**Background**

Chip factories feed their wet benches with ultrapure water, hydrofluoric, hydrochloric and sulphuric acid, ammonia and peroxide through 3/4 in PFA tube. Fitters need a 90° elbow fitting that joins two such tubes inside crowded chemical cabinets. A joint that is too loose leaks acid, and one that is too tight damages the tube, so they must be able to tell when it is right.

**Goals**

- Join two tubes of 19.05 mm outside and 15.9 mm inside diameter at a right angle.
- Hold 7.5 bar at 20 °C and 2.5 bar at 200 °C; work from 5 °C upward.
- Lose at most 0.05 bar at 20 l/min of water.
- Leave no step above 0.3 mm and no pocket that rinsing cannot reach.
- Let a gloved fitter feel when a joint is tight, without a torque wrench.
- Leave at least a quarter turn for retightening after that.
- Be made up on site with hand tools and no heat, and open again without cutting the tube.

**Constraints**

- Wetted parts meet SEMI F57. Outer parts stand in acid fumes.
- No end reaches more than 60 mm from the crossing of the tube axes, and nothing stands more than 22 mm off a tube's axis.
- The fitting hangs in its tubes without a bracket, so it weighs at most 150 g.
- Volume is 20,000 a year. Factory cost, washed and packed, is at most 20 euros.
- The maker is a fluid-handling firm that extrudes, machines, welds and moulds plastics and has a cleanroom for washing and packing. It buys in tooling, seals, springs, turned and pressed metalwork, and printed prototypes.

**Design reasoning**

## What the joint must carry

I rate the fitting at 8.3 bar cold and 2.8 bar at 200 °C, about a tenth above the brief. If pressure reaches the sleeve's outer seal in the body, 21.4 mm across, it pushes each tube end out with 0.83 × π × 10.7² = 299 N. The nut must exceed that after the resin has crept, so I aim for about 850 N when new. With pressure added, I estimate 950 N on the nut.

## One resin for everything

PFA stands the whole list of chemicals at 200 °C and can be melt-moulded. PTFE stands it too, but would have to be machined. PVDF would be cheaper for the outer pieces, but its limit is near 150 °C. Elastomer seals would add a wetted material to qualify, so the pieces seal on each other, without grease.

## Holding a slippery tube

| Joint | Result |
|---|---|
| Welded | Needs heat, and opens only by cutting |
| Tube flared over a nose on the body | Seals only by the nut's thrust, which falls as the resin creeps |
| Ferrule round the tube | Pressure pulls with 0.83 × π × 9.525² = 237 N; at friction 0.1 that needs 2,370 N of squeeze on a soft 1.6 mm wall |
| Sleeve pressed into the tube | Holds by shape; chosen |

The sleeve's bulge is 21.2 mm across and stretches the tube to about 23.7 mm outside. The nut's hole is 19.4 mm, so the swollen end cannot pass it. A pull wedges the tube between bulge and nut.

The nut presses with a cone at 35° to the axis on a 45° nose. Its wide end therefore bears first, where the nose is about 2 mm thick. From that touch to the set position it travels 0.9 mm.

## Sealing without a pocket

The sleeve's tongue is 1.1 mm thick and enters a 1.0 mm groove in the body. It presses on both sides whatever the torque, and stops 0.8 mm short of the floor. The sleeve's 45° lip lands on a seat at the edge of the bore, so no gap opens to the flow while the nut holds it shut.

Behind the bulge, the tube is also pinched against an 18° cone in the body. That gap is 0.05 mm wider than the stretched wall, so with a nominal tube the seat closes first. A tube wall 0.1 mm over size is still about 0.07 mm over there and meets the cone first, so the gap must be widened and the pinch worked out again. The nose runs out to a 0.1 mm land at the tube's bore.

## Turning the corner

A swept bore needs a core that cannot be drawn out straight. Two straight cores that meet at the mitre can. The narrowest bore is 15.6 mm, so 20 l/min runs at 1.7 m/s. With a loss factor of 1.2 for a mitre, the loss is 1.2 × ½ × 1000 × 1.7² ≈ 0.02 bar.

Outside, the legs are round, 25.2 mm across. A block as wide as the flanges would hold 37.7 cm³ where the legs hold 17.5 cm³. That adds about 43 g to a 130 g fitting and breaks the 150 g limit.

Hoop stress in the leg is 0.83 × (12.6² + 8²)/(12.6² − 8²), just under 2 MPa. If the seat weeps and the groove fills, the wall between groove and thread relief sees 0.83 × (13.8² + 10.7²)/(13.8² − 10.7²) = 3.3 MPa. PFA yields at about 14 MPa when cold.

## Knowing when it is tight

| Signal | Result |
|---|---|
| Hard stop | Leaves nothing for retightening |
| Slipping shell round the nut | 18.2 mm skirt + 3 mm wall + 1.3 mm ribs = 22.5 mm off the axis; the limit is 22 |
| Lugs on the nut clicking past a ring | Fits; chosen |

The ring is keyed to the body. Twelve lugs on the nut pass inside two pawls and push them 0.4 mm outward. Each pawl stands on a thin bridge that twists and snaps back. The first click comes 16° before the set position, and one follows every 30°.

The nut can turn 150° past the set position. Then its boss lands in the funnel of the body's mouth, with the lugs still 0.6 mm off the ring and the pawls 0.3 mm off the nut.

The thread is M30 x 2 with eight turns engaged. Its lead angle is atan(2/(π × 28.7)) = 1.3°, against a friction angle near 6°, so it locks itself. An 8 mm locknut behind each nut would bring the reach from 53 to 61 mm, over the limit.

At 850 N the thread alone drags with 850 × 14.35 × tan(1.3° + 6°)/19.5 = 80 N at the ribs, and a click of about 4 N is lost in that. The ring needs more and wider pawls on stiffer bridges, and the nut fewer lugs, so that the first can overlap by more than 0.1 mm and carry the force. Force and stress must be worked out, and each pawl adds a slide to the ring's mould.

## Moulding to meet the cost

Milling one body would take a 62.7 × 62.7 × 32.2 mm block, 272 g of resin for a fitting that weighs 130 g in all. At 20,000 a year, moulds are the cheaper way.

| Piece | Count | Material | Process | What it asks of the shape |
|---|---|---|---|---|
| Body | 1 | PFA | Injection moulded, parted in the plane of both legs, two sliding cores | Drafted bores; nothing inside undercuts the cores |
| Sleeve | 2 | PFA | Injection moulded, split cavity and two axial cores | No seam on tongue, lip or nose |
| Click ring | 2 | PFA | Injection moulded, a slide for each window | Parted at the face that carries the pawls |
| Union nut | 2 | PFA | Injection moulded, unscrewing core | Ribs drafted both ways from just below the tops of the short ones |

Apart from tooling, only resin and packing are bought in. The tube is the customer's.

## From cleanroom to cabinet

1. Mould, gauge and wash the pieces.
2. Push a ring over each thread until its two barbs snap in behind it.
3. Run the nuts on loosely and bag the sleeves apart. A sleeve pressed home without a tube cannot be pulled out by hand.
4. On site, take a nut off, slide it over the tube and press the sleeve in behind an expander, until the tube meets the shoulder.
5. Push the end into the body and tighten to the click.
6. After the first hot rinse and before any acid, let the line cool, take the pressure off and turn each nut a quarter turn further.

## Check against the brief

| Target | Verdict |
|---|---|
| 7.5 bar at 20 °C | Plain hoop stress is 3.3 MPa against 14 MPa at yield; the tongue's press, creep and the inner corner must be added; tightness to be tested |
| 2.5 bar at 200 °C | To be tested, and the walls' stress to be set against the hot resin's yield; I estimate only 36 N left on the seat at 2.8 bar, and a thin tube misses it until retightened |
| Use from 5 °C | To be tested |
| Loss of 0.05 bar | Met by calculation, about 0.02 bar |
| Steps of 0.3 mm, no pocket | Step met with a nominal tube, 0.1 mm; tolerances of tube and mould to be added; rinsing to be tested |
| Click felt in gloves | Missed by estimate: 4 N at the ribs, in 80 N of thread drag; to be tested once cured |
| Quarter turn in reserve | Met in travel: 166° from the first click, 136° if it comes late; the turn after the hot rinse uses 90° of that |
| Hand tools, no heat, opens again | The layout allows it; pressing the sleeve in cold and drawing it out with the tube are to be tested |
| SEMI F57 | To be tested; unfilled resin and polished cores serve it |
| 60 mm reach | Met: 53.3 mm at the first click, 52.4 mm at the stop |
| 22 mm off the axis | Met: 19.6 mm at the rib corners |
| 150 g | Met: about 130 g |
| 20 euros | Not costed; resin, moulding, washing, packing and the moulds' share must be added up; moulding, one resin and no bought-in seals serve it |

These weak spots must be cured or cleared before release:

- **Retightening.** The reserve is for joints that have crept. A new joint turned a further quarter turn brings the sleeve's nose to yield. By the last click, I estimate that the pawl's root is at about yield too. The nose must be thickened where the nut bites, and the stronger ring's pawls kept below yield.
- **First click.** Lug and pawl overlap by only about 0.1 mm there, and the faces that set it vary by ±0.08 mm. The first lug may just graze, and the full click then comes 30° later. At the other end of the tolerance, a light click comes 30° early.
- **Thin tube.** A wall 0.1 mm under size, with all lengths at their worst, leaves an estimated 50 N on the seat at 8.3 bar. That is (50 + 299)/950 = 37% of the nut's load under pressure. At 200 °C, 37% of 36 + 101 N is 50 N against a push of 101 N, so the seat opens and only the tongue holds back hot acid. So every nut must get a quarter turn more after the first hot rinse, before any acid. That adds 0.5 mm to the 0.9 mm of travel that gives 850 N: 37% + 0.5/0.9 × 850/950 = 87% of 137 N is 119 N, enough by estimate, to be tested hot on thin and thick tube.
- **Thick tube.** A wall 0.1 mm over size meets the body's cone before the seat closes. The gap there must be widened.
- **Nose tip.** Beyond the pressed band, only the tube's own stretch holds it down. What is left of that after creep must be worked out; if too little, the nut must press nearer the tip.
- **Inner corner.** The legs meet there without a blend, which raises the stress. The body needs one, not in the model yet, and a burst test must cover it.

Two points weigh most, and both hold up the release:

- a click that gloves can feel, which the model below does not have yet
- proof that the seat stays shut on a retightened thin tube at 200 °C

design.py (build123d, millimetres) builds the pieces and their assembly, and ends with product, the parts list, where each made piece names the folder of its shop programs. Its other words: bodies: what moves as one, the first standing still; joins: how the copies of a body hold; joints: a tree, each at 0 in the pose drawn; holds_by: the pair that keeps a setting, or hand, or load; flexible: thin and springy; stops: copies that meet at the end of a range; order: each copy with the way it comes from, and how far; show: about six seconds of the product at work; stands: false if it is held, hung or bolted down; comes_out: pulls right out; bends: pressed aside as the other moves; part_of: the larger machine; yearly: how many are made in a year; spec: the ratings, loads, sizes and flows of such a product; tolerances: datums, sizes and fits that matter, by piece.

FILE: design.py
"""PFA 90 degree union elbow for 3/4 in tube, with insert sleeves and click rings."""
from math import cos, radians, sqrt, tan

from build123d import *


# Inch PFA tube, 3/4 in. The fitting comes without it, and leaves its room free.
TUBE_OD, TUBE_ID = 19.05, 15.9
BORE_R = TUBE_ID / 2
PRELOAD = 0.9  # the nut's travel from touching the seated tube to the click, for about 850 N
MOUTH_EASE = 0.05  # the mouth's cone meets the tube only after the seat has closed
DRAFT = 0.5
SLOPE = tan(radians(DRAFT))

# Body. Sizes ending in _Z lie along a port, from the elbow's centre.
LEG_R, LEG_BLEND = 12.6, 0.8
FLANGE_R, FLANGE_Z, RING_Z = 16.1, 18.1, 20.3
PAD_Y, PAD_W, PAD_L, PAD_CORNER, PAD_EDGE, PAD_DRAFT = 13.1, 10, 15, 1, 0.4, 3
RING_SEAT_R, KEY_W, KEY_H = 15.1, 3.2, 0.8
THREAD_D, PITCH = 30, 2  # M30 x 2, right-hand, eight turns engaged
THREAD_R = THREAD_D / 2
ROOT_R, RELIEF_Z, BEAD_Z, THREAD_Z = 13.8, 22.5, 25.9, 26.9
MOUTH_R, MOUTH_Z, FUNNEL_Z, FUNNEL_ANGLE = 12.1, 46.6, 45, 35  # the funnel leads the tube in, and stops the nut
FUNNEL_R = MOUTH_R + (MOUTH_Z - FUNNEL_Z) * tan(radians(FUNNEL_ANGLE))
SOCKET_R, GROOVE_W, GROOVE_DEPTH, LIP_Z = 10.7, 1, 4, 26
LIP_R = SOCKET_R - GROOVE_W
BAND_Z, SOCKET_RELIEF, SOCKET_LEAD_IN = 28, 0.45, 1.5  # the socket widens above its sealing band
BLEND = 0.4  # inside corners
SEAT = 1  # 45 degree seat in the lip

# Sleeve
NOSE_Z, NOSE_LAND, NOSE_ANGLE = 47.5, 0.1, 45  # it runs out at the tube's bore, to enter it and leave no pocket
NOSE_R = BORE_R + NOSE_LAND
THROAT_R, THROAT_Z = 7.85, 46.3  # foot of the bevel inside the nose
BULGE_R, BULGE_Z, WAIST_R, BACK_ANGLE, SHOULDER_Z = 10.6, 42, 9.6, 18, 33.5
BITE_R = 10  # the nut presses here, where the nose is thick
TONGUE_L, TONGUE_TIP, GRIP, LIP_GAP = 3.2, 0.75, 0.05, 0.4  # GRIP: interference on each side
CREST_Z = NOSE_Z - (BULGE_R - NOSE_R) / tan(radians(NOSE_ANGLE))
BITE_Z = NOSE_Z - (BITE_R - NOSE_R) / tan(radians(NOSE_ANGLE))
SEAT_R = THROAT_R + (THROAT_Z - LIP_Z + SEAT) * SLOPE  # the drafted bores of sleeve and body meet flush
WAIST_Z = BULGE_Z - (BULGE_R - WAIST_R) / tan(radians(BACK_ANGLE))
# The tube's wall thins as it stretches over nose and bulge
BITE_WALL, BULGE_WALL = (sqrt(r**2 + (TUBE_OD / 2)**2 - BORE_R**2) - r for r in (BITE_R, BULGE_R))
PINCH_R = BULGE_R + (BULGE_WALL + MOUTH_EASE) / cos(radians(BACK_ANGLE))  # the mouth's cone, level with the bulge

# Click ring
RING_R, RING_BORE_R, RING_H, COLLAR_R, COLLAR_H = 16.5, 15.15, 5.5, 16.9, 1.3
WINDOW_W, WINDOW_H, WINDOW_CORNER, BRIDGE = 16.4, 2.6, 0.7, 1.1
PAWL_W, PAWL_H = 2.2, 1.6
PAWL_SWING, PAWL_CREST, PAWL_FLANK = 0.4, 1.5, 60  # wedge on the pawl's inside; a click takes 4 N at the ribs
NOTCH_W, NOTCH_H = 3.5, 1
BARB_W, BARB_H, CATCH = 4, 2.4, 0.5

# Nut. Heights are from its rim.
NUT_Z, NUT_TURN = 28.5, 25.5  # just past the first click, each pawl between two lugs
NUT_R, NUT_L, HOLE_R, HOLE_EDGE = 18.2, 24.7, 9.7, 0.3
RIM_R, RIM_BEVEL, FACE_R, FACE_BEVEL = 17.5, 0.7, 16.1, 1.4
RIBS, RIB_R, RIB_W, RIB_BEVEL, SHORT_RIB_L = 24, 19.5, 2.8, 0.6, 17.4
PARTING_H = SHORT_RIB_L - RIB_BEVEL  # skirt and ribs are drafted both ways from here
LUGS, LUG_R, LUG_W, LUG_H, LUG_START = 12, 16.1, 2, 1.3, 12
THREAD_LEAD_IN = 0.1
RESERVE = 150  # degrees of retightening between click and stop
# A solid boss on the flange carries the pressing cone; its back fits the mouth's funnel
BOSS_H = FUNNEL_Z + PITCH * RESERVE / 360 - NUT_Z
FLOOR_H = BOSS_H + (ROOT_R - MOUTH_R) / tan(radians(FUNNEL_ANGLE))
CONE_ANGLE = 35  # more acute than the nose, so that its wide end bears first
CONE_R = BITE_R + BITE_WALL / cos(radians(NOSE_ANGLE)) - (NUT_Z + BOSS_H + PRELOAD - BITE_Z) * tan(radians(NOSE_ANGLE))
CONE_H = BOSS_H + (CONE_R - HOLE_R) / tan(radians(CONE_ANGLE))

CENTRE_H = RIB_R
MITRE = Plane((0, 0, 0), z_dir=(-1, 0, 1))


def section(*points, plane=Plane.XZ):
    """A half section through (radius, height) points; a third number rounds that corner."""
    with BuildSketch(plane) as sketch:
        with BuildLine():
            Polyline(*(point[:2] for point in points), close=True)
        make_face()
        for r, h, *blend in points:
            if blend:
                fillet(sketch.vertices().sort_by_distance((r, h))[0], *blend)
    return sketch.sketch


def passage():
    """The room inside one port, from the heel to the mouth: bore, seat, groove, socket, cone, funnel."""
    heel_r = SEAT_R - (LIP_Z - SEAT) * SLOPE
    free_r = SOCKET_R + SOCKET_RELIEF
    foot_r = free_r + (BULGE_Z - BAND_Z) * SLOPE
    top_r = MOUTH_R - (FUNNEL_Z - BULGE_Z) * SLOPE
    cone = [(r, BULGE_Z + (r - PINCH_R) / tan(radians(BACK_ANGLE))) for r in (foot_r, top_r)]
    floor_z = LIP_Z - GROOVE_DEPTH
    with BuildPart() as room:
        with BuildSketch(Plane.XZ) as half:
            with BuildLine():
                CenterArc((0, 0), heel_r, -90, 90)
                Polyline((heel_r, 0), (SEAT_R, LIP_Z - SEAT), (SEAT_R + SEAT, LIP_Z), (LIP_R, LIP_Z),
                         (LIP_R, floor_z), (SOCKET_R, floor_z), (SOCKET_R, BAND_Z), (free_r, BAND_Z + SOCKET_LEAD_IN),
                         *cone, (MOUTH_R, FUNNEL_Z), (FUNNEL_R, MOUTH_Z), (0, MOUTH_Z), (0, -heel_r))
            make_face()
            fillet(half.vertices().sort_by_distance((LIP_R, floor_z))[:2], BLEND)
        revolve(axis=Axis.Z)
    return room.part


def make_body():
    depth = THREAD_R - ROOT_R
    with BuildPart() as body:
        # One leg: heel, flange, ring seat, relief, bead and thread
        with BuildSketch(Plane.XZ) as leg:
            with BuildLine():
                CenterArc((0, 0), LEG_R, -90, 90)
                Polyline((LEG_R, 0), (LEG_R, FLANGE_Z), (FLANGE_R, FLANGE_Z), (FLANGE_R, RING_Z),
                         (RING_SEAT_R, RING_Z), (RING_SEAT_R, RELIEF_Z), (ROOT_R, RELIEF_Z + depth),
                         (ROOT_R, BEAD_Z), (THREAD_R, BEAD_Z), (THREAD_R, MOUTH_Z - depth),
                         (ROOT_R, MOUTH_Z), (0, MOUTH_Z), (0, -LEG_R))
            make_face()
            fillet(leg.vertices().sort_by_distance((LEG_R, FLANGE_Z))[0], LEG_BLEND)
            fillet(leg.vertices().sort_by_distance((ROOT_R, BEAD_Z))[0], BLEND)
        revolve(axis=Axis.Z)
        # Two keys keep the ring from turning
        with BuildSketch(Plane.XY.offset(RING_Z)):
            Circle(FLANGE_R)
            Rectangle(KEY_W, 2 * RING_R, mode=Mode.INTERSECT)
        extrude(amount=KEY_H)
        split(bisect_by=MITRE)
        mirror(about=MITRE)
        # L-shaped pad on each side
        with BuildSketch(Plane.XZ.offset(PAD_Y)) as outline:
            with Locations((-PAD_W / 2, -PAD_W / 2)):
                Rectangle(PAD_L, PAD_W, align=Align.MIN)
                Rectangle(PAD_W, PAD_L, align=Align.MIN)
            fillet(outline.vertices(), PAD_CORNER)
        with BuildPart(mode=Mode.PRIVATE) as pad:
            extrude(outline.sketch, amount=BORE_R - PAD_Y, taper=-PAD_DRAFT)
            fillet(pad.faces().sort_by(Axis.Y)[0].edges(), PAD_EDGE)
        add(pad.part)
        mirror(pad.part, about=Plane.XZ)
        # The two bores meet at the mitre
        add(passage(), mode=Mode.SUBTRACT)
        mirror(passage(), about=MITRE, mode=Mode.SUBTRACT)
    return body.part


def make_sleeve():
    inner, outer = LIP_R - GRIP, SOCKET_R + GRIP
    tip_z, root_z = LIP_Z - TONGUE_L, LIP_Z + LIP_GAP
    lead_in = outer - inner - TONGUE_TIP
    with BuildPart() as sleeve:
        revolve(section(
            (SEAT_R, LIP_Z - SEAT), (SEAT_R + SEAT + LIP_GAP, root_z), (inner, root_z),  # conical lip
            (inner, tip_z + lead_in), (inner + lead_in, tip_z), (outer, tip_z),  # tongue
            (outer, SHOULDER_Z), (WAIST_R, SHOULDER_Z, BLEND),  # land and tube stop
            (WAIST_R, WAIST_Z, 2 * BLEND), (BULGE_R, BULGE_Z, 2 * BLEND), (BULGE_R, CREST_Z, 2 * BLEND),  # bulge
            (NOSE_R, NOSE_Z), (BORE_R, NOSE_Z), (THROAT_R, THROAT_Z),  # nose
        ), Axis.Z)
    return sleeve.part


def window():
    """The opening under a bridge of the ring, seen along X."""
    with BuildSketch(Plane.YZ) as sketch:
        with Locations((0, RING_H - BRIDGE - WINDOW_H / 2)):
            RectangleRounded(WINDOW_W, WINDOW_H, WINDOW_CORNER)
    return sketch.sketch


def make_click_ring():
    lean = RING_H * SLOPE
    middle_r, barb_r = (RING_R + RING_BORE_R) / 2, THREAD_R - CATCH
    flank = (PAWL_W - PAWL_CREST) / 2 * tan(radians(PAWL_FLANK))
    pawl = [(0, PAWL_CREST / 2), (flank, PAWL_W / 2), (PAWL_W, PAWL_W / 2)]
    with BuildPart() as ring:
        with BuildSketch():
            Circle(2 * RING_R)
        extrude(amount=RING_H)
        # A lug passes inside each pawl and swings it outward, by as much at the first click as at the last
        with BuildSketch(Plane.XY.offset(RING_H)):
            with PolarLocations(LUG_R - PAWL_SWING, 2):
                Polygon(*((x, -y) for x, y in pawl), *reversed(pawl), align=None)
        extrude(amount=PAWL_H)
        # Bore, wall and collar
        revolve(section((RING_BORE_R + lean, 0), (RING_R - lean, 0), (RING_R, RING_H - COLLAR_H),
                        (COLLAR_R, RING_H - COLLAR_H), (COLLAR_R, 2 * RING_H), (RING_BORE_R - lean, 2 * RING_H)),
                Axis.Z, mode=Mode.INTERSECT)
        # A window under each pawl leaves a bridge, which twists and snaps the pawl back
        extrude(window(), amount=2 * RING_R, both=True, mode=Mode.SUBTRACT)
        # Notches for the body's keys
        with BuildSketch():
            Rectangle(NOTCH_W, 4 * RING_R)
        extrude(amount=NOTCH_H, mode=Mode.SUBTRACT)
        # Two barbs ride over the thread and catch behind it
        barb = section((middle_r, RING_H), (barb_r, RING_H), (barb_r, RING_H - CATCH),
                       (middle_r, RING_H - BARB_H), plane=Plane.YZ)
        mirror(extrude(barb, amount=BARB_W / 2, both=True), about=Plane.XZ)
    return ring.part


def rib(length):
    """One grip rib of the nut, rooted in its skirt."""
    with BuildPart() as bar:
        with BuildSketch(Plane.XY.offset(PARTING_H)) as widest:
            with Locations((RIM_R, 0)):
                Rectangle(RIB_R - RIM_R, RIB_W, align=(Align.MIN, Align.CENTER))
        for end in (0, length):
            extrude(widest.sketch, amount=end - PARTING_H, taper=DRAFT)
        split(bisect_by=Plane((RIB_R, 0, length - RIB_BEVEL), z_dir=(-1, 0, -1)))
    return bar.part


def make_union_nut():
    entry_r = HOLE_R + (NUT_L - CONE_H) * SLOPE
    ribs = [rib(length) for length in (NUT_L, SHORT_RIB_L, SHORT_RIB_L)]
    with BuildPart() as nut:
        revolve(section(
            (THREAD_R + THREAD_LEAD_IN, 0), *((NUT_R - abs(h - PARTING_H) * SLOPE, h) for h in (0, PARTING_H, NUT_L)),
            (entry_r + HOLE_EDGE, NUT_L), (entry_r, NUT_L - HOLE_EDGE), (HOLE_R, CONE_H),  # hole for 3/4 in tube
            (CONE_R, BOSS_H), (MOUTH_R, BOSS_H), (ROOT_R, FLOOR_H, BLEND),  # cone that presses the tube, and its boss
            (THREAD_R, FLOOR_H, BLEND), (THREAD_R, THREAD_LEAD_IN),
        ), Axis.Z)
        # One long rib, then two short ones, all round
        for k, bar in enumerate(ribs):
            with PolarLocations(0, RIBS // len(ribs), k * 360 / RIBS):
                add(bar)
        # The bevels at rim and face run out through the ribs
        for r, h, rise in ((RIM_R, 0, RIM_BEVEL), (FACE_R, NUT_L, -FACE_BEVEL)):
            revolve(section((r, h), (2 * RIB_R - r, h), (2 * RIB_R - r, h + 2 * rise)), Axis.Z, mode=Mode.SUBTRACT)
        # Lugs click past the ring's pawls
        with BuildSketch():
            with PolarLocations(LUG_R, LUGS, LUG_START):
                Rectangle(2 * LUG_W, LUG_W)
            Circle(LUG_R, mode=Mode.INTERSECT)
            Circle(THREAD_R + THREAD_LEAD_IN, mode=Mode.SUBTRACT)
        extrude(amount=-LUG_H)
    return nut.part


if __name__ == "__main__":
    body, sleeve, ring, nut = make_body(), make_sleeve(), make_click_ring(), make_union_nut()
    centre = Location((0, 0, CENTRE_H))
    ports = [centre, centre * Rot(0, 90, 0)]
    assembly = Compound(children=[
        centre * body,  # Body-1
        *[port * sleeve for port in ports],  # Sleeve
        *[port * Location((0, 0, RING_Z)) * ring for port in ports],  # Click ring
        *[port * Location((0, 0, NUT_Z), NUT_TURN) * nut for port in ports],  # Union nut
    ])

WAYS = {1: [0, 0, 1], 2: [1, 0, 0]}
OFF = 11 * 360
BAR, HOT_BAR, CELSIUS = 8.3, 2.8, [5, 200]  # the pressures at room temperature and at 200 C
PFA = {"material": "PFA", "finish": "#e2e5ea plastic"}
# Walls of tongue and groove: each pair keeps 0.04 to 0.32 of interference on its diameter
SHAFT, HOLE = {"size": [-0.03, 0.11], "ra": 0.25}, {"size": [-0.11, 0.03], "ra": 0.25}
# Faces that set preload and click. Each sealing cone is polished with, and gauged at, a land that the same steel forms.
LEVEL, LAND, ROUND = {"place": 0.08}, {"place": 0.08, "ra": 0.25}, {"size": [-0.09, 0.09]}


def along(port, distance, height=CENTRE_H):
    """A point on a port's axis."""
    return list(Vector(0, 0, height) + Vector(WAYS[port]) * distance)


product = {
    "name": "PFA 90 degree union elbow tube fitting, 3/4 in",
    "yearly": 20000,
    "pieces": {
        "Body": {"folder": "body", **PFA, "threads": [
            {"male": True, "d": THREAD_D, "pitch": PITCH, "from": along(n, MOUTH_Z, 0), "to": along(n, THREAD_Z, 0)}
            for n in WAYS]},
        "Sleeve": {"folder": "sleeve", **PFA},
        "Click ring": {"folder": "click_ring", **PFA, "flexible": True},
        "Union nut": {"folder": "union_nut", **PFA, "threads": [
            {"male": False, "d": THREAD_D, "pitch": PITCH, "from": [0, 0, 0], "to": [0, 0, FLOOR_H - BLEND]}]},
    },
    "bodies": {"elbow": ["Body-1"], **{f"nut {n}": [f"Union nut-{n}"] for n in WAYS}},
    # In use the nut clamps the sleeve through the tube, and the sleeve pulls out with the tube
    "joins": [[f"{piece}-{n}", "Body-1", how] for n in WAYS for piece, how in (("Sleeve", "press"), ("Click ring", "snap"))],
    # The pawls hold only a nut without a tube; a tight one is held by its self-locking thread
    "joints": [{"name": f"nut {n}", "type": "screw", "on": "elbow", "moves": f"nut {n}", "at": along(n, NUT_Z),
                "axis": way, "pitch": PITCH, "range": [-RESERVE, OFF], "comes_out": True,
                "holds_by": [f"Click ring-{n}", f"Union nut-{n}"]} for n, way in WAYS.items()],
    "stops": [{"joint": f"nut {n}", "at": -RESERVE, "between": [f"Union nut-{n}", "Body-1"]} for n in WAYS],
    # Only the two bridges of each ring bend under the lugs
    "bends": [[f"Click ring-{n}", f"Union nut-{n}"] for n in WAYS],
    # The maker fits the rings and bags the sleeves apart; on site, nut and sleeve go onto the tube first
    "order": [{"put": ["Body-1"]}] + [{"put": [f"{piece}-{n}"], "from": way, "travel": 30}
                                      for piece in ("Click ring", "Sleeve", "Union nut") for n, way in WAYS.items()],
    "show": [{"move": {"nut 1": OFF, "nut 2": OFF}, "seconds": 2.5},
             {"move": {"nut 1": 0}, "seconds": 2}, {"move": {"nut 2": 0}, "seconds": 2}],
    "tolerances": {
        "Body": {"datums": [[FLANGE_R - BLEND, 0, RING_Z], [SOCKET_R, 0, LIP_Z]], "features": [
            {"at": at, **band} for r, z, band in (
                (LIP_R, LIP_Z - SEAT, SHAFT), (SOCKET_R, LIP_Z - SEAT, HOLE), (LIP_R - BLEND, LIP_Z, LAND),
                (RING_SEAT_R, RELIEF_Z - BLEND, ROUND), (THREAD_R - BLEND, BEAD_Z, LEVEL))
            for at in ([0, r, z], [z, r, 0])]},
        "Sleeve": {"datums": [[(WAIST_R + SOCKET_R) / 2, 0, SHOULDER_Z], [SOCKET_R + GRIP, 0, LIP_Z]], "features": [
            {"at": [0, r, z], **band} for r, z, band in (
                (LIP_R - GRIP, LIP_Z - SEAT, HOLE), (SOCKET_R + GRIP, LIP_Z - SEAT, SHAFT),
                (LIP_R - 3 * GRIP, LIP_Z + LIP_GAP, LAND), (BORE_R + NOSE_LAND / 2, NOSE_Z, LAND))]},
        "Click ring": {"datums": [[LUG_R, 0, 0]], "features": [
            {"at": [side * r, 0, RING_H + h], **LEVEL}
            for r, h in ((RING_R, PAWL_H), (LUG_R - PAWL_SWING, PAWL_H / 2)) for side in (1, -1)]},
        "Union nut": {"datums": [[MOUTH_R - BLEND, 0, BOSS_H]], "features": [
            {"at": list(Vector(r, 0, h).rotate(Axis.Z, LUG_START)), **band} for r, h, band in (
                (LUG_R - BLEND, -LUG_H, LEVEL), (LUG_R, -LUG_H / 2, ROUND))]},
    },
    "stands": False,  # it hangs in its tubes
    "part_of": "chemical supply line of a wet bench",
    "spec": {
        "mates": [[f"Union nut-{n}", f"insert-sleeve port for PFA tubing {TUBE_OD} x {TUBE_ID}", along(n, NUT_Z + NUT_L), way]
                  for n, way in WAYS.items()],
        "wetted": ["Body-1", "Sleeve-1", "Sleeve-2"],
        "meets": ["ultrapure water", "HF", "HCl", "H2SO4", "NH4OH", "H2O2"],
        "bar": BAR,
        "bar_at_c": {"20": BAR, "200": HOT_BAR},
        "range_c": CELSIUS,
        "celsius": CELSIUS,
        "grams": 130,
        "flows": [{"of": "ultrapure water", "bar": BAR, "in": along(1, CREST_Z), "out": along(2, CREST_Z), "bore": 15}],
        "loads": [{"in": "Body-1", "bar": BAR}],
    },
}
